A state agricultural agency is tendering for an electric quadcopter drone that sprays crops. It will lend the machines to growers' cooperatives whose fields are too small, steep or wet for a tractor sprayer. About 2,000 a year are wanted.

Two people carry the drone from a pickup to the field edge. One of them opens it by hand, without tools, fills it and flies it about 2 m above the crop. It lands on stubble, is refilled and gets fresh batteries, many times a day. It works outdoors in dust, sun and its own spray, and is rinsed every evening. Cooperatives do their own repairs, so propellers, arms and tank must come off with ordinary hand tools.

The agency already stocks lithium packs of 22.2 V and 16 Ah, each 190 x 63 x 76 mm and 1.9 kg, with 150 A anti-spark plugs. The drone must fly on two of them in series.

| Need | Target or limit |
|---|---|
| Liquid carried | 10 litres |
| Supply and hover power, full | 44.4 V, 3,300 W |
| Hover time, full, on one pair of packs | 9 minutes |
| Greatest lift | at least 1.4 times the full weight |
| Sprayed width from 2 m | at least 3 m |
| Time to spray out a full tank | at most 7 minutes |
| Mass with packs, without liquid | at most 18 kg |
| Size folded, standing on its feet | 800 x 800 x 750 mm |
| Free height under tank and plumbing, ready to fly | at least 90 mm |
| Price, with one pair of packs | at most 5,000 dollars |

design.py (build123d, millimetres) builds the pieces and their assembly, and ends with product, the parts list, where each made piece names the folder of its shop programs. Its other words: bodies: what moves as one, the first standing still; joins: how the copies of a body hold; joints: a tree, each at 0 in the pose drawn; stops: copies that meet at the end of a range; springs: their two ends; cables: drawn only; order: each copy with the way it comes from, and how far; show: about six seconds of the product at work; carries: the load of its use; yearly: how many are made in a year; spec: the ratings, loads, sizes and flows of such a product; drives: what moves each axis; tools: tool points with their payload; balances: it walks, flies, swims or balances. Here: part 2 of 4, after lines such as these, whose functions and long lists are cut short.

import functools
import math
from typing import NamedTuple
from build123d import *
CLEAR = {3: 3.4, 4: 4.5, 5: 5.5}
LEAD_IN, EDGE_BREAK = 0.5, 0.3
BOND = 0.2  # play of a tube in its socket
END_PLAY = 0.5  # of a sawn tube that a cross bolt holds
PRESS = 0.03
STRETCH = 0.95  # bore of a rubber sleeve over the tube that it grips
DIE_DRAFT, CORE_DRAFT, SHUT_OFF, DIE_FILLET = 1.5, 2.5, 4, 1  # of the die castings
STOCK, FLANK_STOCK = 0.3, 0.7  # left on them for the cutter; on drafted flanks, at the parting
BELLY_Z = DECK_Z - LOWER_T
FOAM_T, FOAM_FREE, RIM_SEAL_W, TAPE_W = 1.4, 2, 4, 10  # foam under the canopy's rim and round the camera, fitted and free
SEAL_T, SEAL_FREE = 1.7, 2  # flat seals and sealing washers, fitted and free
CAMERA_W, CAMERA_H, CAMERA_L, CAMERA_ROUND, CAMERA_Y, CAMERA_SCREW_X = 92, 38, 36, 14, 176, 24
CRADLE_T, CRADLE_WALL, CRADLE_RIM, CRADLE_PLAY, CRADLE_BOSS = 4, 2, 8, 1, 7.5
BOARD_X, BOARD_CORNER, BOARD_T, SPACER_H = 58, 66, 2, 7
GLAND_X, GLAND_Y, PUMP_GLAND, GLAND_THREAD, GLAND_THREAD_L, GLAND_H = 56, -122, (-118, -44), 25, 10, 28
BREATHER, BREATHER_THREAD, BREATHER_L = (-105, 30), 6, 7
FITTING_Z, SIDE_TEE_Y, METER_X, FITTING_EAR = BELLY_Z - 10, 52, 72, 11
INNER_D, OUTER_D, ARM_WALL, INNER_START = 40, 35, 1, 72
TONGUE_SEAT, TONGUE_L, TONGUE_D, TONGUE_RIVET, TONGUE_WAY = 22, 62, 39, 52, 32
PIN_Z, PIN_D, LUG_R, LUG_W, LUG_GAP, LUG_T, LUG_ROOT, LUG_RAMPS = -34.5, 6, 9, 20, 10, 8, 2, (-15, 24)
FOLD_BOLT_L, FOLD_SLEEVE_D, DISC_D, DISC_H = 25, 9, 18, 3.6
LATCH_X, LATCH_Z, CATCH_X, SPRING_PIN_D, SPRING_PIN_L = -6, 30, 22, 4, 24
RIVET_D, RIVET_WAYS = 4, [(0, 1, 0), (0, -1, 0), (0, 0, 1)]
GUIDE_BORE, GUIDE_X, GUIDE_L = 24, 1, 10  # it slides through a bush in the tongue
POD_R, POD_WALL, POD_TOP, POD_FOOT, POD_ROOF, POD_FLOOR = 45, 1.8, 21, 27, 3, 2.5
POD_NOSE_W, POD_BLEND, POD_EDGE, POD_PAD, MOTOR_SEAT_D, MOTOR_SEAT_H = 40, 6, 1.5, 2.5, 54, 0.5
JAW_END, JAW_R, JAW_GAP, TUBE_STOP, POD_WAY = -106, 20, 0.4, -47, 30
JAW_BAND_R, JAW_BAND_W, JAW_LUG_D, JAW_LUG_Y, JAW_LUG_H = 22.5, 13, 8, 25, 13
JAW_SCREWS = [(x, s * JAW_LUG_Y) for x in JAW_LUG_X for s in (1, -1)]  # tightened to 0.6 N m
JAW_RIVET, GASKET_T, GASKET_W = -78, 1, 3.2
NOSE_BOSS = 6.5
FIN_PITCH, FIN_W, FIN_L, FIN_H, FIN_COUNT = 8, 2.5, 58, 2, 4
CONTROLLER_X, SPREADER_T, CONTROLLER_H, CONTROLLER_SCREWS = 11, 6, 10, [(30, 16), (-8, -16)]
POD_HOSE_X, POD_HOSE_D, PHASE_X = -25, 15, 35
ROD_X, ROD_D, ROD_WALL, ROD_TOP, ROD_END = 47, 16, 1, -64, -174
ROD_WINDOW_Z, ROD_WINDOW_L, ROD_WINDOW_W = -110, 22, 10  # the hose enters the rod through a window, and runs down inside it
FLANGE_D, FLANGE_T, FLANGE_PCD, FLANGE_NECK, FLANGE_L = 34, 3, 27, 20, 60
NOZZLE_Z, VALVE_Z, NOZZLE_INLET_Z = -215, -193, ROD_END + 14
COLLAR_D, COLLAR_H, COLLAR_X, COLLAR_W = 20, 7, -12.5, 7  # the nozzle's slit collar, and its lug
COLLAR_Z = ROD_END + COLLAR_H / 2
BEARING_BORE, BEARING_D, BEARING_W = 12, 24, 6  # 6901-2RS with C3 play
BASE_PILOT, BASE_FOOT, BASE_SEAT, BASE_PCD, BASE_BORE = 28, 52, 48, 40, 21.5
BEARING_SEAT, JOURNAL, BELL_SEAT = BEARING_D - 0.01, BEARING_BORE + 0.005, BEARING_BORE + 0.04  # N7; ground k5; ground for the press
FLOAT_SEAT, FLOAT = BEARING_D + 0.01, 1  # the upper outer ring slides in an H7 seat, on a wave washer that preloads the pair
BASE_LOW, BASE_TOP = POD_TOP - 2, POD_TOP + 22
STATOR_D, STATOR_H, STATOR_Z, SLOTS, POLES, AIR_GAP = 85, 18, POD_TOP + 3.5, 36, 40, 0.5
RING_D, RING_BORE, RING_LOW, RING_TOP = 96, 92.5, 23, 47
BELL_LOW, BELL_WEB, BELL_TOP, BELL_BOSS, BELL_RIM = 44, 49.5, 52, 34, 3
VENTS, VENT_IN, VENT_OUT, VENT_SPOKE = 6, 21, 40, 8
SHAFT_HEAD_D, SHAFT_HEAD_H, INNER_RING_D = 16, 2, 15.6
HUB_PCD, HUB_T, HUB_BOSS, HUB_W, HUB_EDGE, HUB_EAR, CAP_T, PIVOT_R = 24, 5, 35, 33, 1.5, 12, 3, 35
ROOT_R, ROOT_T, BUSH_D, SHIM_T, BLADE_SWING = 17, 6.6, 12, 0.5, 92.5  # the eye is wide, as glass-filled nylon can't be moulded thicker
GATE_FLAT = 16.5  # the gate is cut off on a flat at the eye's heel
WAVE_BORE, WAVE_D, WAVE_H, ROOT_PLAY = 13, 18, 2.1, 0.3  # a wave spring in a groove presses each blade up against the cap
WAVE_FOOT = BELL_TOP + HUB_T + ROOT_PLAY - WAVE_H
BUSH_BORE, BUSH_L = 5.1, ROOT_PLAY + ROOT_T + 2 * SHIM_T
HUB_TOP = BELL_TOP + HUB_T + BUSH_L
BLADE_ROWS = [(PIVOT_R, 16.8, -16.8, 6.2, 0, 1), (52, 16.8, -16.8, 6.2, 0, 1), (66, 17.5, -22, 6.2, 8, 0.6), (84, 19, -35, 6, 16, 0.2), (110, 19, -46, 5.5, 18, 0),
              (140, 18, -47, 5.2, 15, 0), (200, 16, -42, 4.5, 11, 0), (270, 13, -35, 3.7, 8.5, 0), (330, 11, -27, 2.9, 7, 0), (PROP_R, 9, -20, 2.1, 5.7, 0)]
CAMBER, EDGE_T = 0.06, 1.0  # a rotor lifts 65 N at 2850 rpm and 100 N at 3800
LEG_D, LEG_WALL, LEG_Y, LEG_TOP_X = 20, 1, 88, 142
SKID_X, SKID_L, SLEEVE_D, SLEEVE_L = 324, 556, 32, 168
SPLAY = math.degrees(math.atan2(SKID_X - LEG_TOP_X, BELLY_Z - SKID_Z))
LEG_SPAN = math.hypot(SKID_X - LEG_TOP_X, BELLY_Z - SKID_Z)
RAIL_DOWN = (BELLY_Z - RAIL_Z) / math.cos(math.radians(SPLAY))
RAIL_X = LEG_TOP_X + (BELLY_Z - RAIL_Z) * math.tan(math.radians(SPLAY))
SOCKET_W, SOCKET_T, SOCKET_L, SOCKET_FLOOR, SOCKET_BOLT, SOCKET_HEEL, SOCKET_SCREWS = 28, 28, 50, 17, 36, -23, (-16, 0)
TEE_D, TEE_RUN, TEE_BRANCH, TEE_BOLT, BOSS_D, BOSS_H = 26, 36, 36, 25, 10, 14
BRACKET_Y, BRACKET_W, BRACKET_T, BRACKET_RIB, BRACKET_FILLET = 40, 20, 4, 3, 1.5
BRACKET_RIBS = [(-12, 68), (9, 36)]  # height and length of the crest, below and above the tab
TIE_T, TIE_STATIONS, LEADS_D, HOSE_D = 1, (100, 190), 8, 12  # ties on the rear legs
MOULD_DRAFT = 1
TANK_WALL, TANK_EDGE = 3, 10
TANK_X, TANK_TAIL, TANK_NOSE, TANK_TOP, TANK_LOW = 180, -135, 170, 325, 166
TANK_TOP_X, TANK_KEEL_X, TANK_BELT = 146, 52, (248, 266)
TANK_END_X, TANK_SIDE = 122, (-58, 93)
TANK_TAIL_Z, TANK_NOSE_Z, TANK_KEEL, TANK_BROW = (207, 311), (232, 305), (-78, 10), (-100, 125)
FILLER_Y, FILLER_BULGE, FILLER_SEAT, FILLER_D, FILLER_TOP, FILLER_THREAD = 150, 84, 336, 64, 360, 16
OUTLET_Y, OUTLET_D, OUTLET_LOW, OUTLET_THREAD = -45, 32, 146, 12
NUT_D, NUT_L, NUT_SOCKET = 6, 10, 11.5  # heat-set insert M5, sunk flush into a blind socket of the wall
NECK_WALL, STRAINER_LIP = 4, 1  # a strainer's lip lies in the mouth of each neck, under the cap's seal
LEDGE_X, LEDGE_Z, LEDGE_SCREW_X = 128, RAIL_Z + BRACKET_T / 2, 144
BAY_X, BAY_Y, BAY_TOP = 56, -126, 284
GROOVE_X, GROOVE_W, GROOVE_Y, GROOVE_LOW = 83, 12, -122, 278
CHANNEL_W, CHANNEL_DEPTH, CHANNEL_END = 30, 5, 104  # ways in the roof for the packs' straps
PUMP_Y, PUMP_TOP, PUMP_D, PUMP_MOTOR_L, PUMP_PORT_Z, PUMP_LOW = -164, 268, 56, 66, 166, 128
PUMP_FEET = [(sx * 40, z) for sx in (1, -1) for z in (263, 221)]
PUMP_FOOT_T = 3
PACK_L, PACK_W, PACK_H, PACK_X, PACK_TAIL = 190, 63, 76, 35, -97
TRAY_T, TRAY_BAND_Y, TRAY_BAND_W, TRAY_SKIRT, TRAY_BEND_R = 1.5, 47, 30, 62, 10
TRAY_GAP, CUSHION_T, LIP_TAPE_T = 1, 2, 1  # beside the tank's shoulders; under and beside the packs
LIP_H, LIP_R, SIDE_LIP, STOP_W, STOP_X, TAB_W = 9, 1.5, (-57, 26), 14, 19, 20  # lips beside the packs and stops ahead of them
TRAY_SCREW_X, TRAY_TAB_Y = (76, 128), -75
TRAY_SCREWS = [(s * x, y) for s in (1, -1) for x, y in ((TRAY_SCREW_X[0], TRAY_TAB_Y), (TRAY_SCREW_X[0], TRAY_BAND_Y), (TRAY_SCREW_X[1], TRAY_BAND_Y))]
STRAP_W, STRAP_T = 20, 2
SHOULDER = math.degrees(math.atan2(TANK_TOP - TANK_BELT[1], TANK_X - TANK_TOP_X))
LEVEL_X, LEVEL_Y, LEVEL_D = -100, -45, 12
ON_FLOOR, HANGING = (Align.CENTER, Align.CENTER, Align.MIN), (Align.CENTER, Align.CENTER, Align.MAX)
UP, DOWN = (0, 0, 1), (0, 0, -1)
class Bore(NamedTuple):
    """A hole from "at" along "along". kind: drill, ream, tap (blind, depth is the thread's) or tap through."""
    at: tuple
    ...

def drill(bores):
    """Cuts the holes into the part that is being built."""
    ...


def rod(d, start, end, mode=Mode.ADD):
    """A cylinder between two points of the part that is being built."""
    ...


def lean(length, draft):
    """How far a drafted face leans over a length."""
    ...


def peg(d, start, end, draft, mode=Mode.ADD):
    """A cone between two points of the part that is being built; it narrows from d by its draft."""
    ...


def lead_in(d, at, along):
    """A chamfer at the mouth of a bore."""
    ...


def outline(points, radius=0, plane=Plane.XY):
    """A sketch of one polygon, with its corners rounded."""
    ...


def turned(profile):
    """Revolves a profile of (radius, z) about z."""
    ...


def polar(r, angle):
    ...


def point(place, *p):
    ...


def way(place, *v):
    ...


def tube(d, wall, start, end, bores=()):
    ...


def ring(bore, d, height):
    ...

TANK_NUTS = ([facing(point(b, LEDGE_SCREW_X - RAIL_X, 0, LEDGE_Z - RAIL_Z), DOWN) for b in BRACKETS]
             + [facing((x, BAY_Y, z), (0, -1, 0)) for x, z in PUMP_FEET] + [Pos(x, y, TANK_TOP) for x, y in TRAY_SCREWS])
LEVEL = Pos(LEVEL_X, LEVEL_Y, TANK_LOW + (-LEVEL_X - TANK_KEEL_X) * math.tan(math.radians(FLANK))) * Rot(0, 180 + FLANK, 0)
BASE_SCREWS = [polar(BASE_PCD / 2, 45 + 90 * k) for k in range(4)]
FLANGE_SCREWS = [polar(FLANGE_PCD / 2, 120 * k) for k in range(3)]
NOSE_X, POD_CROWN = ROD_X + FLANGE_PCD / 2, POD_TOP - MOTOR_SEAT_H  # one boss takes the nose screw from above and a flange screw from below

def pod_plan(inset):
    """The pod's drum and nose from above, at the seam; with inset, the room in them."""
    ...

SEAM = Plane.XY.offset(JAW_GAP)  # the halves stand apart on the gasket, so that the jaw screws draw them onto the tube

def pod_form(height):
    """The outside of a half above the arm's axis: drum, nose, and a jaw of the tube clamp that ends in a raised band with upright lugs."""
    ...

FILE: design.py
def pod_half(height, skin):
    """The half, hollowed for the controller and the tube. The die parts at the seam."""
    with BuildPart() as room:
        extrude(SEAM * pod_plan(POD_WALL), height - skin - JAW_GAP, taper=CORE_DRAFT)
        with BuildSketch(SEAM):  # the nose screw's boss
            with Locations((NOSE_X + NOSE_BOSS, 0)):
                SlotCenterToCenter(2 * NOSE_BOSS, NOSE_BOSS)
        extrude(amount=height, taper=-CORE_DRAFT, mode=Mode.SUBTRACT)
        fillet(room.edges(Select.NEW).filter_by(lambda e: 1 < e.center().Z < height - skin - 1), 1.5 * DIE_FILLET)
        fillet(room.edges().group_by(Axis.Z)[-1], DIE_FILLET)
    with BuildPart() as half:
        add(pod_form(height))
        add(room.part, mode=Mode.SUBTRACT)
        with BuildSketch() as bed:
            stop = (TUBE_STOP + DIE_FILLET, OUTER_D / 2)
            add(outline([(JAW_END, 0), (JAW_END, OUTER_D / 2), stop, (-POD_R, POD_WAY / 2), (8 - POD_R, POD_WAY / 2), (8 - POD_R, 0)]))
            fillet(bed.vertices().sort_by_distance(stop)[0], DIE_FILLET)
        revolve(axis=Axis.X, mode=Mode.SUBTRACT)
    return half.part


POD_TOP_BORES = [*(Bore((x, y, JAW_GAP), UP, CLEAR[3], JAW_LUG_H - JAW_GAP) for x, y in JAW_SCREWS), Bore((NOSE_X, 0, JAW_GAP), UP, CLEAR[3], POD_CROWN - JAW_GAP),
                 *(Bore((x, y, POD_TOP - POD_ROOF), UP, CLEAR[4], POD_ROOF) for x, y in BASE_SCREWS)]
POD_BOTTOM_BORES = [*(Bore((x, y, -JAW_GAP), DOWN, 3, 8, "tap") for x, y in JAW_SCREWS), Bore((NOSE_X, 0, -JAW_GAP), DOWN, 3, 10, "tap"),
                    Bore((NOSE_X, 0, -POD_FOOT - POD_PAD), UP, 3, 6.5, "tap"),
                    *(Bore((ROD_X + x, y, -POD_FOOT - POD_PAD), UP, 3, POD_PAD + POD_FLOOR, "tap through") for x, y in FLANGE_SCREWS[1:]),
                    *(Bore((x, y, -POD_FOOT), UP, CLEAR[3], POD_FLOOR) for x, y in CONTROLLER_SCREWS),
                    Bore((JAW_RIVET, 0, -JAW_R), UP, RIVET_D + 0.1, JAW_R - OUTER_D / 2 + 1)]


@functools.cache
def pod_top_casting():
    with BuildPart() as casting:
        add(pod_half(POD_CROWN, POD_ROOF - MOTOR_SEAT_H))
        peg(MOTOR_SEAT_D + 1, (0, 0, POD_CROWN), (0, 0, POD_TOP + STOCK), 45)
        peg(BASE_PILOT - 2 * STOCK, (0, 0, POD_TOP - POD_ROOF), (0, 0, POD_TOP + STOCK), CORE_DRAFT, Mode.SUBTRACT)
        with BuildSketch(Plane.XY.offset(POD_TOP - POD_ROOF)):  # way for the phase wires
            with Locations((PHASE_X, 0)):
                SlotOverall(20, 8, rotation=90)
        extrude(amount=POD_ROOF, taper=CORE_DRAFT, mode=Mode.SUBTRACT)
    return casting.part


def make_pod_top():
    with BuildPart() as pod:
        add(pod_top_casting())
        rod(MOTOR_SEAT_D + 2, (0, 0, POD_TOP), (0, 0, POD_TOP + 1), Mode.SUBTRACT)
        rod(BASE_PILOT, (0, 0, 0), (0, 0, POD_TOP), Mode.SUBTRACT)
        lead_in(BASE_PILOT, (0, 0, POD_TOP), DOWN)
        drill(POD_TOP_BORES)
    return pod.part


@functools.cache
def pod_bottom_casting():
    with BuildPart() as casting:
        add(pod_half(POD_FOOT, POD_FLOOR).rotate(Axis.X, 180))
        with BuildSketch(Plane(origin=(CONTROLLER_X, 0, -POD_FOOT), x_dir=(1, 0, 0), z_dir=DOWN)):  # cooling fins under the controller
            with GridLocations(FIN_PITCH, 1, FIN_COUNT, 1):
                SlotOverall(FIN_L, FIN_W, rotation=90)
        extrude(amount=FIN_H, taper=2 * CORE_DRAFT)
        fillet(casting.edges(Select.LAST).filter_by(lambda e: abs(e.center().Z + POD_FOOT) < 0.01 and math.hypot(e.center().X, e.center().Y) < POD_R - 5), DIE_FILLET)
        peg(FLANGE_D, (ROD_X, 0, -POD_FOOT), (ROD_X, 0, -POD_FOOT - POD_PAD), 2 * CORE_DRAFT)
        fillet(casting.edges(Select.LAST).group_by(Axis.Z)[-1], 0.8 * DIE_FILLET)
        peg(POD_HOSE_D, (POD_HOSE_X, 0, -POD_FOOT), (POD_HOSE_X, 0, POD_FLOOR - POD_FOOT), -2 * CORE_DRAFT, Mode.SUBTRACT)
    return casting.part


def make_pod_bottom():
    with BuildPart() as pod:
        add(pod_bottom_casting())
        drill(POD_BOTTOM_BORES)
    return pod.part


def make_pod_gasket():
    """Self-adhesive; keeps spray out of the seam. The pod drains at the hose, and the controller is potted."""
    with BuildPart() as gasket:
        with BuildSketch() as plan:
            add(pod_plan(0))
            add(pod_plan(GASKET_W), mode=Mode.SUBTRACT)
            with Locations((-POD_R, 0)):
                Rectangle(POD_R, POD_WAY, mode=Mode.SUBTRACT)
            with Locations((NOSE_X, 0)):
                Circle(CLEAR[3] / 2 + GASKET_W)
                Circle(CLEAR[3] / 2, mode=Mode.SUBTRACT)
        extrude(plan.sketch, GASKET_T)
    return gasket.part


BASE_BORES = [Bore((x, y, POD_TOP), UP, 4, 9, "tap") for x, y in BASE_SCREWS]
BASE_OUTSIDE = [(BASE_PILOT / 2 - 0.02 - LEAD_IN, BASE_LOW), (BASE_PILOT / 2 - 0.02, BASE_LOW + LEAD_IN),
                (BASE_PILOT / 2 - 0.02, POD_TOP), (BASE_FOOT / 2, POD_TOP), (BASE_FOOT / 2, STATOR_Z),
                ((BASE_SEAT + PRESS) / 2, STATOR_Z), ((BASE_SEAT + PRESS) / 2, BASE_TOP - LEAD_IN), ((BASE_SEAT + PRESS) / 2 - LEAD_IN, BASE_TOP)]
BASE_INSIDE = [(FLOAT_SEAT / 2 + LEAD_IN, BASE_TOP), (FLOAT_SEAT / 2, BASE_TOP - LEAD_IN), (FLOAT_SEAT / 2, BASE_TOP - BEARING_W - FLOAT),
               (BASE_BORE / 2, BASE_TOP - BEARING_W - FLOAT),
               (BASE_BORE / 2, BASE_LOW + BEARING_W), (BEARING_SEAT / 2, BASE_LOW + BEARING_W), (BEARING_SEAT / 2, BASE_LOW + LEAD_IN), (BEARING_SEAT / 2 + LEAD_IN, BASE_LOW)]


def make_motor_base():
    """The stator's seat is knurled."""
    with BuildPart() as base:
        turned(BASE_OUTSIDE + BASE_INSIDE)
        drill(BASE_BORES)
    return base.part


SHAFT_END = BASE_LOW + 0.6  # short of the lower bearing's face, so that the washer bears on the ring
SHAFT_OUTSIDE = [(JOURNAL / 2 - LEAD_IN, SHAFT_END), (JOURNAL / 2, SHAFT_END + LEAD_IN),
                 (JOURNAL / 2, BASE_TOP), (BELL_SEAT / 2, BASE_TOP + LEAD_IN),
                 (BELL_SEAT / 2, BELL_TOP), (SHAFT_HEAD_D / 2 - 0.02, BELL_TOP),
                 (SHAFT_HEAD_D / 2 - 0.02, BELL_TOP + SHAFT_HEAD_H - LEAD_IN), (SHAFT_HEAD_D / 2 - 0.02 - LEAD_IN, BELL_TOP + SHAFT_HEAD_H)]
SHAFT_BORE = Bore((0, 0, SHAFT_END), UP, 5, 11, "tap")


def make_motor_shaft():
    with BuildPart() as shaft:
        turned([(0, SHAFT_END), *SHAFT_OUTSIDE, (0, BELL_TOP + SHAFT_HEAD_H)])
        drill([SHAFT_BORE])
    return shaft.part


SPACER_D, SPACER_BORE, SPACER_L = 15, BEARING_BORE + 0.2, BASE_TOP - BASE_LOW - 2 * BEARING_W


def make_bearing_spacer():
    return ring(SPACER_BORE, SPACER_D, SPACER_L)


def make_flux_ring():
    with BuildPart() as flux:
        turned([(RING_BORE / 2 + LEAD_IN, RING_LOW), (RING_D / 2 - LEAD_IN, RING_LOW),
                (RING_D / 2, RING_LOW + LEAD_IN), (RING_D / 2, RING_TOP), (RING_BORE / 2 + LEAD_IN, RING_TOP),
                (RING_BORE / 2, RING_TOP - LEAD_IN), (RING_BORE / 2, RING_LOW + LEAD_IN)])
    return flux.part


HUB_SCREWS = [polar(HUB_PCD / 2, 45 + 90 * k) for k in range(4)]
BELL_BORES = [Bore((x, y, BELL_TOP), DOWN, 3, BELL_TOP - BELL_LOW, "tap through") for x, y in HUB_SCREWS]
SPIGOT_R = (RING_BORE - 0.1) / 2  # room for the retaining compound
BELL_UNDERSIDE = [(INNER_RING_D / 2, BASE_TOP), (INNER_RING_D / 2, BELL_LOW), (SPIGOT_R - LEAD_IN, BELL_LOW),
                  (SPIGOT_R, BELL_LOW + LEAD_IN), (SPIGOT_R, RING_TOP), (RING_D / 2, RING_TOP)]
BELL_TOPSIDE = [(RING_D / 2, BELL_WEB - 1.5), (RING_D / 2 - 3, BELL_WEB), (BELL_BOSS / 2 + 2.5, BELL_WEB), (BELL_BOSS / 2, BELL_TOP)]


def bell_blank():
    with BuildPart() as blank:
        turned([(BEARING_BORE / 2, BASE_TOP), *BELL_UNDERSIDE, *BELL_TOPSIDE, (BEARING_BORE / 2 + LEAD_IN, BELL_TOP), (BEARING_BORE / 2, BELL_TOP - LEAD_IN)])
    return blank.part


def make_motor_bell():
    """With ring and magnets in place it is balanced to G6.3 by spot drilling its rim"""
    with BuildPart() as bell:
        add(bell_blank())
        with BuildSketch(Plane.XY.offset(BELL_LOW)):  # room for the windings
            Circle(RING_BORE / 2 - BELL_RIM)
            Circle(BELL_BOSS / 2, mode=Mode.SUBTRACT)
        extrude(amount=RING_TOP - BELL_LOW, mode=Mode.SUBTRACT)
        with BuildSketch(Plane.XY.offset(RING_TOP)) as vents:
            Circle(VENT_OUT)
            Circle(VENT_IN, mode=Mode.SUBTRACT)
            with PolarLocations(VENT_OUT * 0.75, VENTS):
                Rectangle(VENT_OUT, VENT_SPOKE, mode=Mode.SUBTRACT)
            fillet(vents.vertices().filter_by(lambda v: abs(v.Y) > 1), 3.5)
        extrude(amount=BELL_TOP - RING_TOP, mode=Mode.SUBTRACT)
        drill(BELL_BORES)
    return bell.part


def hub_plan():
    with BuildSketch() as plan:
        SlotCenterToCenter(2 * PIVOT_R, 2 * HUB_EAR)
        RectangleRounded(HUB_BOSS, HUB_W, HUB_EDGE)
        fillet([v for v in plan.vertices() if abs(abs(v.X) - HUB_BOSS / 2) < 0.01 and abs(abs(v.Y) - HUB_EAR) < 0.01], 2.6)
    return plan.sketch


HUB_BORES = [*(Bore((x, y, HUB_TOP), DOWN, CLEAR[3], HUB_TOP - BELL_TOP) for x, y in HUB_SCREWS),
             *(Bore((s * PIVOT_R, 0, BELL_TOP + HUB_T), DOWN, 5, HUB_T, "tap through") for s in (1, -1))]


def make_hub():
    with BuildPart() as hub:
        extrude(hub_plan().moved(Pos(0, 0, BELL_TOP)), HUB_T)
        with BuildSketch(Plane.XY.offset(BELL_TOP + HUB_T)):
            RectangleRounded(HUB_BOSS, HUB_W, HUB_EDGE)
        extrude(amount=HUB_TOP - BELL_TOP - HUB_T)
        with BuildSketch(Plane.XY.offset(WAVE_FOOT)):
            with Locations((PIVOT_R, 0), (-PIVOT_R, 0)):
                Circle(WAVE_D / 2 + 0.3)
                Circle(WAVE_BORE / 2 - 0.3, mode=Mode.SUBTRACT)
        extrude(amount=WAVE_H, mode=Mode.SUBTRACT)
        rod(SHAFT_HEAD_D, (0, 0, BELL_TOP), (0, 0, HUB_TOP), Mode.SUBTRACT)  # pilots on the shaft's head
        lead_in(SHAFT_HEAD_D, (0, 0, BELL_TOP), UP)
        drill(HUB_BORES)
    return hub.part


def make_hub_cap():
    with BuildPart() as cap:
        with BuildSketch():
            add(hub_plan())
            with Locations(*HUB_SCREWS):
                Circle(CLEAR[3] / 2, mode=Mode.SUBTRACT)
            with Locations((PIVOT_R, 0), (-PIVOT_R, 0)):
                Circle(5.2 / 2, mode=Mode.SUBTRACT)
        extrude(amount=CAP_T)
    return cap.part


def make_blade_bush():
    with BuildPart() as bush:
        Cylinder(BUSH_D / 2 - 0.1, BUSH_L, align=ON_FLOOR)
        chamfer(bush.edges().filter_by(GeomType.CIRCLE), 0.3)
        Hole(BUSH_BORE / 2)
    return bush.part


def blade_stations(count=29):
    """BLADE_ROWS at steps that grow from the root to the tip, on smooth curves that don't overshoot."""
    radii = [row[0] for row in BLADE_ROWS]
    rates = [[(v - u) / (b[0] - a[0]) for u, v in zip(a, b)] for a, b in zip(BLADE_ROWS, BLADE_ROWS[1:])]
    slopes = [rates[0], *([2 * p * q / (p + q) if p * q > 0 else 0 for p, q in zip(a, b)] for a, b in zip(rates, rates[1:])), rates[-1]]
    for i in range(count):
        r = radii[0] + (radii[-1] - radii[0]) * (i / (count - 1)) ** 1.5
        k = min(sum(r >= edge for edge in radii) - 1, len(rates) - 1)
        h = radii[k + 1] - radii[k]
        t = (r - radii[k]) / h
        yield [(1 + 2 * t) * (1 - t) ** 2 * a + t * (1 - t) ** 2 * h * p + t * t * (3 - 2 * t) * b + t * t * (t - 1) * h * q
               for a, b, p, q in zip(BLADE_ROWS[k], BLADE_ROWS[k + 1], slopes[k], slopes[k + 1])]


def aerofoil(station, side, hand):
    """The back (1) or face (-1) of a cambered section, from the leading to the trailing edge."""
    r, lead, trail, thick, angle, full = station
    chord, points = lead - trail, []
    for k in range(13):
        u = (1 - math.cos(math.pi * k / 12)) / 2
        wing = (thick - EDGE_T) / 2 * 2.6 * math.sqrt(u) * (1 - u) + EDGE_T / 2 * (4 * u * (1 - u)) ** 0.25
        half = wing + full * (thick / 2 * math.sqrt(1 - (2 * u - 1) ** 4) - wing)
        y = lead - chord * u
        points.append(Vector(r - PIVOT_R, hand * y, y * math.tan(math.radians(angle)) + CAMBER * min(chord, 4 * angle) * 4 * u * (1 - u) + side * half))
    return Edge.make_spline(points, parameters=list(range(13)))


def blade_root():
    with BuildPart() as root:
        with BuildSketch():
            Circle(ROOT_R)
            split(bisect_by=Plane.YZ.offset(-GATE_FLAT))
        extrude(amount=ROOT_T / 2, both=True, taper=2 * MOULD_DRAFT)
    return root.part


def blade(hand):
    """The shank runs at full section through the eye and blends into the wing."""
    with BuildPart() as part:
        loft([Face(Wire([aerofoil(s, 1, hand), aerofoil(s, -1, hand)])) for s in blade_stations()])
        add(blade_root())
        rod(BUSH_D, (0, 0, -ROOT_T / 2), (0, 0, ROOT_T / 2), Mode.SUBTRACT)
    return part.part


def make_blade_ccw():
    return blade(1)


def make_blade_cw():
    return blade(-1)


FLANGE_BORES = [Bore((x, y, 0), DOWN, CLEAR[3], FLANGE_T) for x, y in FLANGE_SCREWS]
FLANGE_SEAT = ROD_TOP + POD_FOOT + POD_PAD
FLANGE_OUTSIDE = [(FLANGE_NECK / 2 - 1, -FLANGE_L), (FLANGE_NECK / 2, -FLANGE_L + 3), (FLANGE_NECK / 2, -FLANGE_T), (FLANGE_D / 2, -FLANGE_T), (FLANGE_D / 2, 0)]
FLANGE_INSIDE = [(ROD_D / 2 - 1, 0), (ROD_D / 2 - 1, FLANGE_SEAT), ((ROD_D + BOND) / 2, FLANGE_SEAT),
                 ((ROD_D + BOND) / 2, -FLANGE_L + 0.3), ((ROD_D + BOND) / 2 + 0.3, -FLANGE_L)]


def make_rod_flange():
    with BuildPart() as flange:
        turned(FLANGE_OUTSIDE + FLANGE_INSIDE)
        drill(FLANGE_BORES)
    return flange.part


def make_drop_rod():
    """x runs down the rod; the hose's window faces the body, -z."""
    with BuildPart() as part:
        add(tube(ROD_D, ROD_WALL, 0, ROD_TOP - ROD_END))
        with BuildSketch():
            with Locations((ROD_TOP - ROD_WINDOW_Z, 0)):
                SlotOverall(ROD_WINDOW_L, ROD_WINDOW_W)
        extrude(amount=-ROD_D, mode=Mode.SUBTRACT)
    return part.part


# ================================================================ legs
def cross_bores(*stations, d=LEG_D):
    return [Bore((x, 0, d / 2), DOWN, 4.2, d) for x in stations]


RAIL_HALF, LEG_END = LEG_Y - LEG_D / 2 - END_PLAY, LEG_SPAN - LEG_D / 2 - END_PLAY
LEG_BORES = cross_bores(SOCKET_BOLT, RAIL_DOWN, LEG_SPAN - TEE_BOLT)
SKID_BORES = cross_bores(LEG_Y, -LEG_Y)
PLUMB = way(Rot(0, 0, -90) * Rot(0, SPLAY - 90, 0), *UP)  # upright, as the rail sees it
RAIL_BORES = [*cross_bores(LEG_Y - TEE_BOLT, TEE_BOLT - LEG_Y),
              *(Bore((x, PLUMB[1] * LEG_D / 2, PLUMB[2] * LEG_D / 2), tuple(-v for v in PLUMB), 4.2, LEG_D) for x in (BRACKET_Y, -BRACKET_Y))]


def make_leg():
    return tube(LEG_D, LEG_WALL, SOCKET_FLOOR + END_PLAY, LEG_END, LEG_BORES)


def make_rail():
    return tube(LEG_D, LEG_WALL, -RAIL_HALF, RAIL_HALF, RAIL_BORES)


def make_skid():
    return tube(LEG_D, LEG_WALL, -SKID_L / 2, SKID_L / 2, SKID_BORES)


def make_skid_sleeve():
    return tube(SLEEVE_D, (SLEEVE_D - STRETCH * LEG_D) / 2, 0, SLEEVE_L)


LEG_AXIS = Rot(0, 90 - SPLAY, 0)
SOCKET_SECTION = [(SOCKET_HEEL, 0), (SOCKET_HEEL, -11),
                  *(point(LEG_AXIS, x, 0, z)[::2] for x, z in ((22, -SOCKET_W / 2), (SOCKET_L, -SOCKET_W / 2), (SOCKET_L, SOCKET_W / 2), (10, SOCKET_W / 2))), (9, 0)]
SOCKET_BORES = [Bore(point(LEG_AXIS, SOCKET_L, 0, 0), way(LEG_AXIS, -1, 0, 0), LEG_D + BOND, SOCKET_L - SOCKET_FLOOR),
                Bore(point(LEG_AXIS, SOCKET_BOLT, 0, SOCKET_W / 2), way(LEG_AXIS, *DOWN), 4.2, SOCKET_W), *(Bore((x, 0, 0), DOWN, 5, 7.5, "tap") for x in SOCKET_SCREWS)]


def make_leg_socket():
    with BuildPart() as socket:
        extrude(outline(SOCKET_SECTION, plane=Plane.XZ), SOCKET_T / 2, both=True)
        drill(SOCKET_BORES)
        with Locations(Plane(origin=point(LEG_AXIS, SOCKET_FLOOR, 0, 0), z_dir=way(LEG_AXIS, -1, 0, 0))):  # the drill's point
            Cone((LEG_D + BOND) / 2, 0, 0.3 * (LEG_D + BOND), align=ON_FLOOR, mode=Mode.SUBTRACT)
    return socket.part


def tube_core(length, along):
    """The tapered room for a leg tube, from the origin outward."""
    return Solid.make_cone((LEG_D + BOND) / 2, (LEG_D + BOND) / 2 + length * math.tan(math.radians(0.6)), length, Plane(origin=(0, 0, 0), z_dir=along))


def bolt_boss(x, y):
    """Seats for the head and the nut of a cross bolt."""
    with BuildSketch() as seat:
        with Locations((x, y)):
            Circle(BOSS_D / 2 + 0.5)
    extrude(seat.sketch, BOSS_H, both=True, taper=2 * MOULD_DRAFT)


def make_tee():
    with BuildPart() as tee:
        rod(TEE_D, (-TEE_RUN / 2, 0, 0), (TEE_RUN / 2, 0, 0))
        rod(TEE_D - 0.4, (0, 0, 0), (0, TEE_BRANCH, 0))
        for y in (0, TEE_BOLT):
            bolt_boss(0, y)
        add([tube_core(TEE_RUN / 2, (1, 0, 0)), tube_core(TEE_RUN / 2, (-1, 0, 0))], mode=Mode.SUBTRACT)
        add(tube_core(TEE_BRANCH - 4, (0, 1, 0)).moved(Pos(0, 4, 0)), mode=Mode.SUBTRACT)
        drill([Bore((0, y, BOSS_H), DOWN, CLEAR[4], 2 * BOSS_H) for y in (0, TEE_BOLT)])
    return tee.part


BRACKET_REACH = RAIL_X - LEDGE_SCREW_X


def make_tank_bracket():
    """An eye on the rail, and a tab of H section: a rounded pocket above and below leaves a rib along each edge."""
    (low, low_crest), (high, high_crest), width, face = *BRACKET_RIBS, BRACKET_W - 1, BRACKET_T / 2
    tip, pockets = -BRACKET_REACH - BRACKET_W, []
    for s in (1, -1):
        with BuildPart() as pocket:
            with BuildSketch(Plane(origin=(0, 0, s * BOSS_H), x_dir=(1, 0, 0), z_dir=(0, 0, -s))):
                Rectangle(-tip, width - 2 * BRACKET_RIB + 2 * lean(BOSS_H - face, MOULD_DRAFT), align=(Align.MAX, Align.CENTER))
            extrude(amount=BOSS_H - face, taper=MOULD_DRAFT)
            rod(TEE_D + 0.6, (0, -BRACKET_W, 0), (0, BRACKET_W, 0), Mode.SUBTRACT)
            fillet(pocket.edges().filter_by(lambda e: abs(e.center().Z) < TEE_D / 2 and tip + 1 < e.center().X), BRACKET_FILLET)
        pockets.append(pocket.part)
    with BuildPart() as bracket:
        with BuildSketch():
            with Locations((-BRACKET_REACH / 2, 0)):
                SlotCenterToCenter(BRACKET_REACH, width)
        extrude(amount=BOSS_H, both=True, taper=MOULD_DRAFT)
        extrude(outline([(0, low), (-low_crest, low), (4 - BRACKET_REACH, -face), (tip, -face), (tip, face), (TANK_X - RAIL_X - 2, face), (-high_crest, high), (0, high)], plane=Plane.XZ),
                BRACKET_W, both=True, mode=Mode.INTERSECT)
        add(pockets, mode=Mode.SUBTRACT)
        rod(TEE_D, (0, -BRACKET_W / 2, 0), (0, BRACKET_W / 2, 0))
        bolt_boss(0, 0)
        add([tube_core(BRACKET_W / 2, (0, s, 0)) for s in (1, -1)], mode=Mode.SUBTRACT)
        drill([Bore((0, 0, BOSS_H), DOWN, CLEAR[4], 2 * BOSS_H), Bore((-BRACKET_REACH, 0, BRACKET_T / 2), DOWN, CLEAR[5], BRACKET_T)])
    return bracket.part


# ================================================================ tank and tray
def shrunk(points, inset, plane):
    """A convex outline, moved in by inset."""
    with BuildSketch(plane) as sketch:
        add(outline(points))
        if inset:
            offset(amount=-inset, kind=Kind.INTERSECTION)
    return sketch.sketch

@functools.cache
def tank_form(inset):
    """The tank's outside, or with inset its inside."""
    both = lambda half: half + [(-x, v) for x, v in reversed(half)]
    across = both([(TANK_KEEL_X, TANK_LOW), (TANK_X, TANK_BELT[0]), (TANK_X, TANK_BELT[1]), (TANK_TOP_X, TANK_TOP)])
    plan = both([(TANK_END_X, TANK_TAIL), (TANK_X + 20, TANK_SIDE[0] + 26), (TANK_X + 20, TANK_SIDE[1] - 26), (TANK_END_X, TANK_NOSE)])
    along = [(TANK_KEEL[0], TANK_LOW), (TANK_KEEL[1], TANK_LOW), (TANK_NOSE, TANK_NOSE_Z[0]), (TANK_NOSE, TANK_NOSE_Z[1]), (TANK_BROW[1], TANK_TOP), (TANK_BROW[0], TANK_TOP),
             (TANK_TAIL, TANK_TAIL_Z[1]), (TANK_TAIL, TANK_TAIL_Z[0])]
    # the faceted core lies one edge radius inside; rolling a ball round it rounds every edge
    with BuildPart() as core:
        extrude(shrunk(across, TANK_EDGE, Plane.XZ), 300, both=True)
        extrude(shrunk(plan, TANK_EDGE, Plane.XY), 400, both=True, mode=Mode.INTERSECT)
        extrude(shrunk(along, TANK_EDGE, Plane.YZ), 300, both=True, mode=Mode.INTERSECT)
        offset(amount=TANK_EDGE - inset, kind=Kind.ARC)
    pockets = []
    for size, centre in (((80, 2 * BRACKET_Y + 44, 80), (LEDGE_X + 40, 0, LEDGE_Z - 40)), ((80, 2 * BRACKET_Y + 44, 80), (-LEDGE_X - 40, 0, LEDGE_Z - 40)),
                         ((2 * BAY_X, 40, 140), (0, BAY_Y - 20, BAY_TOP - 70)), *(((GROOVE_W, 40, 80), (x, GROOVE_Y - 20, GROOVE_LOW + 40)) for x in (GROOVE_X, -GROOVE_X)),
                         *(((CHANNEL_W, 260, 40), (x, CHANNEL_END - 130, TANK_TOP - CHANNEL_DEPTH + 20)) for x in (PACK_X, -PACK_X))):
        with BuildPart() as pocket:
            with Locations(centre):
                Box(*(v + 2 * inset for v in size))
            fillet(pocket.edges(), 4 + inset)
        pockets.append(pocket.part)
    with BuildPart() as bulge:
        with Locations((0, FILLER_Y, TANK_NOSE_Z[0] + 6 + inset)):
            Cylinder(FILLER_BULGE / 2 - inset, FILLER_SEAT - TANK_NOSE_Z[0] - 6 - 2 * inset, align=ON_FLOOR)
        fillet(bulge.edges().filter_by(GeomType.CIRCLE), 7 - inset)
    with BuildPart() as tank:
        add(core.part)
        add(pockets, mode=Mode.SUBTRACT)
        fillet(tank.edges(Select.NEW), 4.5 - inset)
        add(bulge.part)
        fillet(tank.edges(Select.NEW), 2 + inset)
    return tank.part


TANK_BORES = [Bore(point(LEVEL, 0, 0, 0), way(LEVEL, *DOWN), LEVEL_D, TANK_WALL + 1),
              Bore((0, FILLER_Y, FILLER_SEAT), DOWN, FILLER_D - 4, TANK_WALL + 1), Bore((0, OUTLET_Y, TANK_LOW), UP, OUTLET_D - 4, TANK_WALL + 1)]


def nut_socket():
    """The blind socket for an insert, below z = 0."""
    with BuildPart() as socket:
        Cylinder(NUT_D / 2, NUT_SOCKET, align=HANGING)
    return socket.part


def make_tank():
    """The wall runs unbroken round each insert's socket."""
    with BuildPart() as cover:
        add(nut_socket())
        offset(amount=TANK_WALL, kind=Kind.ARC)
        split(bisect_by=Plane.XY.offset(-TANK_WALL / 2), keep=Keep.BOTTOM)
    with BuildPart() as tank:
        add(tank_form(0))
        add(tank_form(TANK_WALL), mode=Mode.SUBTRACT)
        with Locations(*TANK_NUTS):
            add(cover.part)
        fillet(tank.edges(Select.NEW), 1)
        with Locations(*TANK_NUTS):
            add(nut_socket(), mode=Mode.SUBTRACT)
        drill(TANK_BORES)
    return tank.part


TRAY_BEND_X = TANK_TOP_X + TRAY_GAP - TRAY_BEND_R * math.tan(math.radians(SHOULDER / 2))
PACK_Y, PACK_SIDE, PACK_NOSE = PACK_TAIL + PACK_L / 2, PACK_X + PACK_W / 2, PACK_TAIL + PACK_L
# each flange: the middle of its root, the way it leaves the plate, width, inside radius, angle (upward is positive), straight length
TRAY_FLANGES = [*(((s * TRAY_BEND_X, TRAY_BAND_Y), (s, 0), TRAY_BAND_W, TRAY_BEND_R, -SHOULDER, TRAY_SKIRT) for s in (1, -1)),
                *(((s * PACK_SIDE, sum(SIDE_LIP) / 2), (s, 0), SIDE_LIP[1] - SIDE_LIP[0], LIP_R, 90, LIP_H) for s in (1, -1)),
                *(((s * PACK_X + x, PACK_NOSE), (0, 1), STOP_W, LIP_R, 90, LIP_H) for s in (1, -1) for x in (STOP_X, -STOP_X))]


def tray_plan():
    """Two slotted rails for the packs on a cross band; a tab holds the tail of each rail down."""
    with BuildSketch() as plan:
        with Locations((0, TRAY_BAND_Y)):
            Rectangle(2 * TRAY_BEND_X, TRAY_BAND_W)
        with Locations(*[(s * (TRAY_SCREW_X[0] - TAB_W / 2), TRAY_TAB_Y) for s in (1, -1)]):
            SlotCenterToCenter(TAB_W, TAB_W)
        with Locations((PACK_X, PACK_Y), (-PACK_X, PACK_Y)):
            RectangleRounded(PACK_W, PACK_L, 4)
            with GridLocations(1, 22, 1, 8):
                SlotOverall(PACK_W - 16, 8, rotation=20, mode=Mode.SUBTRACT)
        with Locations(*TRAY_SCREWS):
            Circle(CLEAR[5] / 2, mode=Mode.SUBTRACT)
    return plan.sketch


def make_battery_tray():
    with BuildPart() as tray:
        extrude(tray_plan(), TRAY_T)
        for (x, y), (u, v), width, radius, angle, length in TRAY_FLANGES:
            axis = Axis((x, y, TRAY_T + radius), (v, -u, 0)) if angle > 0 else Axis((x, y, -radius), (-v, u, 0))
            edge = Plane(origin=(x, y, TRAY_T / 2), x_dir=(-v, u, 0), z_dir=(u, v, 0)) * Face.make_rect(width, TRAY_T)
            revolve(edge, axis, abs(angle))
            extrude(edge.rotate(axis, abs(angle)), length)
        cut = [f for f in tray.faces() if abs(f.center().X) > PACK_SIDE and f.area / f.outer_wire().length < TRAY_T / 2 and f.bounding_box().min.Z < -TRAY_BEND_R]
        chamfer([e for f in cut for e in f.edges() if e.length > 2 * TRAY_T], EDGE_BREAK)  # the band's free ends, which the hand meets
    return tray.part


def make_pack_cushion():
    """Keeps the pack off the metal and from sliding"""
    with BuildPart() as cushion:
        with BuildSketch():
            RectangleRounded(PACK_W, PACK_L, 4)
        extrude(amount=CUSHION_T)
    return cushion.part


def make_strap():
    """Lengthwise round one pack and its rail."""
    with BuildPart() as strap:
        with BuildSketch(Plane.YZ):
            RectangleRounded(PACK_L + 2 * STRAP_T, PACK_H + CUSHION_T + TRAY_T + 2 * STRAP_T, STRAP_T)
            Rectangle(PACK_L, PACK_H + CUSHION_T + TRAY_T, mode=Mode.SUBTRACT)
        extrude(amount=STRAP_W / 2, both=True)
    return strap.part


# ================================================================ bought: fasteners
def screw(d, length, button=False):
    """ISO 4762 or, with button, ISO 7380; the head stands on z = 0."""
    r, h = ({3: 2.85, 4: 3.8, 5: 4.75}[d], 0.55 * d) if button else ({3: 2.75, 4: 3.5, 5: 4.25}[d], d)
    head = [(r, 0), (r, 0.15 * h), (0.9 * r, 0.4 * h), (0.45 * r, h)] if button else [(r, 0), (r, 0.9 * h), (0.9 * r, h)]
    with BuildPart() as part:
        turned([(0, -length), (0.38 * d, -length), (d / 2, 0.12 * d - length), (d / 2, 0), *head, (0, h)])
        with BuildSketch(Plane.XY.offset(h)):
            RegularPolygon((0.62 if button else 0.8) * d / 2, 6, major_radius=False)
        extrude(amount=-0.55 * h, mode=Mode.SUBTRACT)
    return part.part


def lock_nut(d):
    flats, body, height = {3: (5.5, 2.4, 4), 4: (7, 3.2, 5), 5: (8, 4.7, 6.2)}[d]
    with BuildPart() as nut:
        with BuildSketch():
            RegularPolygon(flats / 2, 6, major_radius=False)
        extrude(amount=body)
        Cylinder(0.46 * flats, height, align=ON_FLOOR)
        Hole(d / 2)
    return nut.part


def make_fold_bolt():
    """ISO 7379 shoulder screw, 6 x 25, M5."""
    with BuildPart() as bolt:
        turned([(0, 4.5), (4.5, 4.5), (5, 4), (5, 0), (PIN_D / 2 - 0.02, 0), (PIN_D / 2 - 0.02, -FOLD_BOLT_L),
                (2.5, -FOLD_BOLT_L), (2.5, -FOLD_BOLT_L - 9), (2, -FOLD_BOLT_L - 9.5), (0, -FOLD_BOLT_L - 9.5)])
        with BuildSketch(Plane.XY.offset(4.5)):
            RegularPolygon(1.5, 6, major_radius=False)
        extrude(amount=-2.5, mode=Mode.SUBTRACT)
    return bolt.part


def make_disc_springs():
    """Two nested pairs, rim to rim, 4.2 high when free; drawn as one piece of the fitted height"""
    bore, cone = PIN_D / 2 + 0.1, DISC_H / 2 - 1.6
    with BuildPart() as stack:
        turned([(bore, 0), (bore + 1, 0), (DISC_D / 2, cone), (DISC_D / 2, DISC_H - cone), (bore + 1, DISC_H), (bore, DISC_H)])
    return stack.part


def make_spring_pin(length):
    """4.3 across when free; its coils are drawn as one wall, as it sits in its hole"""
    with BuildPart() as pin:
        Cylinder(SPRING_PIN_D / 2, length, align=ON_FLOOR)
        chamfer(pin.edges().filter_by(GeomType.CIRCLE), 0.3)
        Hole(SPRING_PIN_D / 2 - 0.75)
    return pin.part


def make_wave_spring():
    """5.4 high when free; its waves are drawn as a plain ring of the fitted height"""
    return ring(WAVE_BORE, WAVE_D, WAVE_H)


def make_preload_washer():
    """2 high when free; its waves are drawn as a plain ring of the fitted height"""
    return ring(BEARING_D - 4, BEARING_D - 0.4, FLOAT)


def blind_rivet(grip):
    with BuildPart() as rivet:
        turned([(0, 1.3), (2, 1.2), (4, 0.3), (4, 0), (RIVET_D / 2, 0), (RIVET_D / 2, -grip), (2.7, -grip - 0.3), (2.7, -grip - 1.5), (1.5, -grip - 2.5), (0, -grip - 2.5)])
    return rivet.part


def make_tank_nut():
    """Its knurls, which melt into the socket's wall as it is pressed in hot, are left off"""
    with BuildPart() as nut:
        Cylinder(NUT_D / 2, NUT_L, align=HANGING)
        Hole(5 / 2)
    return nut.part


def make_board_spacer():
    with BuildPart() as spacer:
        with BuildSketch():
            RegularPolygon(2.75, 6, major_radius=False)
        extrude(amount=SPACER_H)
        Hole(1.5)
    return spacer.part


def make_cable_gland():
    """Its rubber insert, with a hole for each lead, is left off"""
    with BuildPart() as gland:
        turned([(0, -GLAND_THREAD_L), (GLAND_THREAD / 2, -GLAND_THREAD_L), (GLAND_THREAD / 2, GLAND_H - 3), (10.5, GLAND_H), (0, GLAND_H)])
        for z, height in ((0, 5), (9, 13)):
            with BuildSketch(Plane.XY.offset(z)):
                RegularPolygon(14.5, 6, major_radius=False)
            extrude(amount=height)
        Hole(9)
    return gland.part


def make_breather():
    """Lets the sealed bay follow the air's pressure, for the barometers. Its membrane and O-ring are left off"""
    with BuildPart() as vent:
        with BuildSketch():
            RegularPolygon(5, 6, major_radius=False)
        extrude(amount=4.5)
        Cylinder(BREATHER_THREAD / 2, BREATHER_L, align=HANGING)
        Hole(1.5)
    return vent.part


def make_conduit_guide():
    """Its ribs, which grip the bore, are left off"""
    with BuildPart() as guide:
        add(ring(GUIDE_BORE, TONGUE_WAY + PRESS, GUIDE_L))
        fillet(guide.edges().filter_by(GeomType.CIRCLE).group_by(SortBy.RADIUS)[0], 3)
    return guide.part


def lip_tape(length):
    """Lines a lip of the tray, so that no metal touches a pack's sleeve"""
    with BuildPart() as tape:
        Box(length, LIP_TAPE_T, LIP_H, align=(Align.CENTER, Align.MAX, Align.MIN))
    return tape.part


def make_camera_tape():
    """Over the camera and down the cradle's sides"""
    with BuildPart() as tape:
        with BuildSketch(Plane.XZ):
            RectangleRounded(CAMERA_W + 2 * FOAM_FREE, 2 * (CRADLE_T + CAMERA_H + FOAM_FREE), CAMERA_ROUND + FOAM_FREE)
            RectangleRounded(CAMERA_W, 2 * (CRADLE_T + CAMERA_H), CAMERA_ROUND, mode=Mode.SUBTRACT)
        extrude(amount=TAPE_W / 2, both=True)
        split(bisect_by=Plane.XY)
    return tape.part


def tie_loop(bundle, grow):
    """The taut outline round a leg and a bundle."""
    big, small, apart = LEG_D / 2 + grow, bundle / 2 + grow, (LEG_D + bundle) / 2
    x, y = polar(1, -math.degrees(math.asin((big - small) / apart)))
    with BuildSketch() as loop:
        with BuildLine():
            ThreePointArc((big * x, big * y), (0, big), (-big * x, big * y))
            Line((-big * x, big * y), (-small * x, small * y - apart))
            ThreePointArc((-small * x, small * y - apart), (0, -apart - small), (small * x, small * y - apart))
            Line((small * x, small * y - apart), (big * x, big * y))
        make_face()
    return loop.sketch


def make_cable_tie(bundle):
    """Round a leg and a bundle that lies on its -z side."""
    with BuildPart() as tie:
        with BuildSketch(Plane.YZ):
            add(tie_loop(bundle, TIE_T))
            add(tie_loop(bundle, 0), mode=Mode.SUBTRACT)
            with Locations((0, -LEG_D / 2 - bundle - TIE_T / 4)):
                Rectangle(4, 4, align=(Align.CENTER, Align.MAX))
        extrude(amount=2, both=True)
    return tie.part


def make_skid_plug():
    with BuildPart() as plug:
        rib = (LEG_D / 2 - LEG_WALL) / STRETCH
        turned([(0, -12), (rib - 1.5, -12), (rib, -10), (rib, 0), (13, 0), (12, 3), (7, 5), (0, 5)])
    return plug.part


# ================================================================ bought: motor parts
COIL_IN, COIL_OUT, COIL_END, TOOTH_W, YOKE = 33.5, 40.5, 2.5, 2.8, (30, 33)


def make_bearing_outer_ring():
    """With its balls and seals as one ring"""
    with BuildPart() as outer:
        add(ring(16.4, BEARING_D, BEARING_W))
        chamfer(outer.edges().filter_by(GeomType.CIRCLE).group_by(SortBy.RADIUS)[-1], 0.3)
    return outer.part


def stator_teeth():
    with BuildSketch() as teeth:
        with PolarLocations((YOKE[1] + COIL_OUT) / 2, SLOTS):
            Rectangle(COIL_OUT - YOKE[1] + 1.5, TOOTH_W)
    return teeth.sketch


def make_stator_core():
    with BuildPart() as core:
        with BuildSketch(Plane.XY.offset(STATOR_Z)):
            Circle(STATOR_D / 2)
            Circle(COIL_OUT + 0.3, mode=Mode.SUBTRACT)
            with PolarLocations(STATOR_D / 2, SLOTS, 180 / SLOTS):
                Rectangle(5, 1.6, mode=Mode.SUBTRACT)
            add(stator_teeth())
            Circle(YOKE[1])
            Circle(YOKE[0], mode=Mode.SUBTRACT)
            with PolarLocations((YOKE[0] + BASE_SEAT / 2) / 2 + 1, 6):
                Rectangle(YOKE[0] - BASE_SEAT / 2, 3)
            Circle(BASE_SEAT / 2 + 2)
            Circle(BASE_SEAT / 2, mode=Mode.SUBTRACT)
        extrude(amount=STATOR_H)
        lead_in(BASE_SEAT, (0, 0, STATOR_Z), UP)
    return core.part


def make_stator_winding():
    with BuildPart() as winding:
        with BuildSketch(Plane.XY.offset(STATOR_Z - COIL_END)):
            Circle(COIL_OUT)
            Circle(COIL_IN, mode=Mode.SUBTRACT)
        extrude(amount=STATOR_H + 2 * COIL_END)
        extrude(stator_teeth().moved(Pos(0, 0, STATOR_Z)), STATOR_H, mode=Mode.SUBTRACT)
    return winding.part


def make_magnet_ring():
    with BuildPart() as magnets:
        with BuildSketch(Plane.XY.offset(STATOR_Z - 0.5)):
            Circle(RING_BORE / 2 - 0.03)
            Circle(STATOR_D / 2 + AIR_GAP, mode=Mode.SUBTRACT)
            with PolarLocations(STATOR_D / 2 + 1, POLES):
                Rectangle(4, 1.2, mode=Mode.SUBTRACT)
        extrude(amount=STATOR_H + 1)
    return magnets.part


def make_motor_controller():
    """Heat spreader, switches, board and capacitors; the potting round them is left off"""
    with BuildPart() as esc:
        with Locations((CONTROLLER_X, 0, 0)):
            Box(46, 42, SPREADER_T, align=ON_FLOOR)
            with Locations((0, 0, SPREADER_T)), GridLocations(12, 14, 3, 2):
                Box(10, 12, CONTROLLER_H - SPREADER_T - 1.6, align=ON_FLOOR)
            with Locations((0, 0, CONTROLLER_H)):
                Box(48, 44, 1.6, align=HANGING)
        for y in (15, -15):
            rod(10, (2, y, CONTROLLER_H + 4.8), (24, y, CONTROLLER_H + 4.8))
        drill([Bore((x, y, 0), UP, 3, SPREADER_T) for x, y in CONTROLLER_SCREWS])
    return esc.part


# ================================================================ bought: liquid
def push_fit(d, start, end):
    """A push-fit port for hose of diameter d, with its release collar at the end."""
    along = (Vector(end) - Vector(start)).normalized()
    rod(d + 6, start, Vector(end) - along * 3)
    rod(d + 3, start, end)
    rod(d + 6, Vector(end) - along * 1.5, end)


def hose_way(d, start, end):
    rod(d - 2, start, end, Mode.SUBTRACT)
    rod(d, Vector(end) - (Vector(end) - Vector(start)).normalized() * 9, end, Mode.SUBTRACT)


def hose_tee(branch_d):
    with BuildPart() as tee:
        ports = ((8, (21, 0, 0)), (8, (-21, 0, 0)), (branch_d, (0, 23, 0)))
        for d, end in ports:
            push_fit(d - 0.01 * (end[1] > 0), (0, 0, 0), end)
        with Locations((FITTING_EAR / 2 + 2, FITTING_EAR / 2 + 2, BELLY_Z - FITTING_Z)):
            Box(FITTING_EAR + 6, FITTING_EAR + 6, 4.5, align=HANGING)
        for d, end in ports:
            hose_way(d - 0.01 * (end[1] > 0), (0, 0, 0), end)
        drill([Bore((FITTING_EAR, FITTING_EAR, BELLY_Z - FITTING_Z), DOWN, CLEAR[3], 4.5)])
        rod(8, (FITTING_EAR, FITTING_EAR, BELLY_Z - FITTING_Z - 4.5), (FITTING_EAR, FITTING_EAR, -12), Mode.SUBTRACT)
    return tee.part


def make_flowmeter():
    with BuildPart() as meter:
        with Locations((0, 0, BELLY_Z - FITTING_Z)):
            Cylinder(17, 24, align=HANGING)
            Box(12, 4 * FITTING_EAR + 10, 4.5, align=HANGING)
        for s in (1, -1):
            push_fit(12, (0, 0, 0), (s * 34, 0, 0))
        for s in (1, -1):
            hose_way(12, (0, 0, 0), (s * 34, 0, 0))
        drill([Bore((0, s * 2 * FITTING_EAR, BELLY_Z - FITTING_Z), DOWN, CLEAR[3], 4.5) for s in (1, -1)])
    return meter.part


def make_hose_coupler():
    with BuildPart() as coupler:
        for s in (1, -1):
            push_fit(8, (0, 0, 0), (0, 0, s * 17))
        for s in (1, -1):
            hose_way(8, (0, 0, 0), (0, 0, s * 17))
    return coupler.part


def make_nozzle_body():
    """Its push-fit inlet stands up inside the rod. The anti-drip diaphragm under the side cap opens at pump pressure and shuts when the pump stops."""
    port, top = ROD_D / 2 - ROD_WALL - 0.2, ROD_END + COLLAR_H
    with BuildPart() as body:
        turned([(0, NOZZLE_INLET_Z), (port - LEAD_IN, NOZZLE_INLET_Z), (port, NOZZLE_INLET_Z - LEAD_IN), (port, ROD_END), (ROD_D / 2, ROD_END), (ROD_D / 2, top), (COLLAR_D / 2, top),
                (COLLAR_D / 2, ROD_END - 1.5), (7.5, ROD_END - 3), (7.5, VALVE_Z + 11), (9.5, VALVE_Z + 9), (9.5, NOZZLE_Z), (8, NOZZLE_Z), (8, NOZZLE_Z - 10), (0, NOZZLE_Z - 10)])
        with Locations((COLLAR_X, 0, COLLAR_Z)):
            Box(7, COLLAR_W, COLLAR_H)
            Box(10, 1, COLLAR_H, mode=Mode.SUBTRACT)
        drill([Bore((COLLAR_X, COLLAR_W / 2, COLLAR_Z), (0, -1, 0), CLEAR[3], COLLAR_W)])
        rod(17, (0, 0, VALVE_Z), (14, 0, VALVE_Z))
        with BuildSketch(Plane.YZ.offset(12)):
            with Locations((0, VALVE_Z)):
                Circle(15.5)
                with PolarLocations(17, 10):
                    Circle(2.4, mode=Mode.SUBTRACT)
        extrude(amount=13)
        peg(26, (25, 0, VALVE_Z), (28, 0, VALVE_Z), 55)
        rod(13, (28, 0, VALVE_Z), (39, 0, VALVE_Z))
        hose_way(8, (0, 0, VALVE_Z), (0, 0, NOZZLE_INLET_Z))
        rod(4, (0, 0, VALVE_Z + 3), (20, 0, VALVE_Z + 3), Mode.SUBTRACT)
        rod(7, (0, 0, VALVE_Z + 7), (0, 0, NOZZLE_Z - 10), Mode.SUBTRACT)
    return body.part


def make_nozzle_cap():
    with BuildPart() as cap:
        turned([(8, 0), (12, 0), (12, -12), (9, -16), (5, -16), (4, -21), (0.6, -21), (0.6, -18), (3, -14), (3, -10), (8, -10)])
        with Locations((0, 0, -9)), PolarLocations(13, 2, 90):
            Box(5, 3, 17)
        with Locations((0, 0, -21)):
            Box(1, 10, 3, mode=Mode.SUBTRACT)
    return cap.part


def tank_neck(d, length):
    """A threaded neck that is spun into the tank's wall; its flange lies on z = 0."""
    bore = d / 2 - NECK_WALL
    with BuildPart() as neck:
        turned([(bore, -TANK_WALL), (d / 2 - 2.5, -TANK_WALL), (d / 2 - 2, 0.5 - TANK_WALL), (d / 2 - 2, 0), (d / 2 + 3, 0), (d / 2 + 3, 3), (d / 2, 3), (d / 2, length),
                (bore + STRAINER_LIP + 0.2, length), (bore + STRAINER_LIP + 0.2, length - STRAINER_LIP - 0.4), (bore, length - STRAINER_LIP - 0.4)])
    return neck.part


def strainer(d, length, windows):
    """A basket for a neck of diameter d, hanging from its lip at z = 0. The mesh in its windows is left off"""
    r = d / 2 - NECK_WALL - 0.2
    with BuildPart() as basket:
        turned([(r - 1.5, STRAINER_LIP), (r + STRAINER_LIP + 0.2, STRAINER_LIP), (r + STRAINER_LIP + 0.2, 0), (r, 0), (r - 1, -length), (0, -length), (0, 1.5 - length), (r - 2.5, 1.5 - length)])
        with Locations((0, 0, -0.68 * length)), PolarLocations(r, windows):
            Box(r, 4 * r / windows, 0.5 * length, mode=Mode.SUBTRACT)
    return basket.part


def screw_cap(d, depth, hole):
    """A ribbed cap for a neck of diameter d; the inside of its top lies at z = 0."""
    with BuildPart() as cap:
        with BuildSketch(Plane.XY.offset(-depth)):
            Circle(d / 2 + 4.5)
            with PolarLocations(d / 2 + 6, 16):
                Circle(2.6, mode=Mode.SUBTRACT)
        extrude(amount=depth + (4 if hole < 5 else 7))
        Cylinder(d / 2, depth, align=HANGING, mode=Mode.SUBTRACT)
        Hole(hole / 2)
    return cap.part


ELBOW_THREAD = 13.2  # G1/4
ELBOW_FACE = OUTLET_LOW - SEAL_T - 7
ELBOW_Z = ELBOW_FACE - 17


def make_outlet_elbow():
    with BuildPart() as elbow:
        rod(ELBOW_THREAD, (0, 0, 0), (0, 0, 7))
        with BuildSketch():
            RegularPolygon(9.5, 6, major_radius=False)
        extrude(amount=-6)
        rod(17, (0, 0, 0), (0, 0, -27))
        push_fit(12, (0, 0, -17), (-28, 0, -17))
        hose_way(12, (0, 0, -17), (-28, 0, -17))
        rod(9, (0, 0, 7), (0, 0, -23), Mode.SUBTRACT)
    return elbow.part


def make_level_switch():
    with BuildPart() as switch:
        bung = LEVEL_D / 2 + 0.4  # squeezed by the hole, with a barb behind the wall
        turned([(0, 10), (6, 10), (9, 6), (9, 0), (bung, 0), (bung, -TANK_WALL - 0.5), (bung + 0.4, -TANK_WALL - 0.5), (LEVEL_D / 2 - 0.5, -10), (0, -16)])
    return switch.part


PUMP_NECK, PUMP_PORT = PUMP_TOP - PUMP_MOTOR_L, 40


def make_pump_body():
    """Motor case, eccentric housing and foot."""
    wall = BAY_Y - PUMP_Y
    with BuildPart() as pump:
        turned([(0, PUMP_TOP), (PUMP_D / 2 - 3, PUMP_TOP), (PUMP_D / 2, PUMP_TOP - 3), (PUMP_D / 2, PUMP_NECK + 14),
                (PUMP_D / 2 - 3, PUMP_NECK + 10), (PUMP_D / 2 - 3, PUMP_NECK - 8), (0, PUMP_NECK - 8)])
        with Locations((0, 0, PUMP_NECK + 8)):
            Box(PUMP_D + 12, 10, 10)
        with BuildSketch(Plane.XZ.offset(-wall)):
            with Locations(*{(0, z) for _, z in PUMP_FEET}):
                SlotCenterToCenter(2 * PUMP_FEET[0][0], 17)
            with Locations((0, PUMP_TOP - 22)):
                RectangleRounded(PUMP_D + 6, 66, 4)
            with Locations(*PUMP_FEET):
                Circle(CLEAR[5] / 2, mode=Mode.SUBTRACT)
        extrude(amount=PUMP_FOOT_T)
        with Locations((0, wall - PUMP_FOOT_T - 8, PUMP_TOP - 28)):
            Box(PUMP_D - 12, 16, 50)
        rod(38, (0, 0, PUMP_NECK + 20), (0, 0, PUMP_TOP - 10), Mode.SUBTRACT)
        rod(6.06, (0, 0, PUMP_NECK - 8), (0, 0, PUMP_TOP - 4), Mode.SUBTRACT)
        rod(24, (0, 0, PUMP_NECK - 8), (0, 0, PUMP_NECK + 4), Mode.SUBTRACT)
    return pump.part


def make_pump_rotor():
    with BuildPart() as rotor:
        rod(6, (0, 0, PUMP_NECK - 6), (0, 0, PUMP_TOP - 4.1))
        rod(37, (0, 0, PUMP_NECK + 22), (0, 0, PUMP_TOP - 12))
        rod(16, (1.5, 0, PUMP_NECK - 6), (1.5, 0, PUMP_NECK + 3.9))
    return rotor.part


def make_pump_head():
    with BuildPart() as head:
        with BuildSketch(Plane.XY.offset(PUMP_NECK - 8)):
            RectangleRounded(46, 42, 10)
        extrude(amount=PUMP_LOW + 16 - PUMP_NECK + 8)
        with BuildSketch(Plane.XY.offset(PUMP_NECK - 16)):  # rim of the valve plate
            RectangleRounded(50, 46, 8)
        extrude(amount=-3)
        for x, y in ((sx * 19, sy * 17) for sx in (1, -1) for sy in (1, -1)):  # the head's four screws, in their bosses
            rod(9, (x, y, PUMP_NECK - 8), (x, y, PUMP_LOW + 19))
            rod(6.5, (x, y, PUMP_LOW + 19), (x, y, PUMP_LOW + 16.5))
        with Locations((0, 0, PUMP_PORT_Z)), GridLocations(9, 1, 3, 1):  # ribs
            Box(2, 45, 36)
        for s in (1, -1):
            push_fit(12, (0, 0, PUMP_PORT_Z), (s * PUMP_PORT, 0, PUMP_PORT_Z))
        for s in (1, -1):
            hose_way(12, (0, 0, PUMP_PORT_Z), (s * PUMP_PORT, 0, PUMP_PORT_Z))
    return head.part


def make_pump_switch():
    with BuildPart() as switch:
        with BuildSketch(Plane.XY.offset(PUMP_LOW + 16)):
            RectangleRounded(32, 30, 3)
        extrude(amount=-10)
    return switch.part


# ================================================================ bought: electrics
def case(length, width, height, radius=3):
    with BuildPart() as part:
        with BuildSketch():
            RectangleRounded(length, width, radius)
        extrude(amount=height)
        if height > 5:
            chamfer(part.edges().group_by(Axis.Z)[-1], 1)
    return part.part
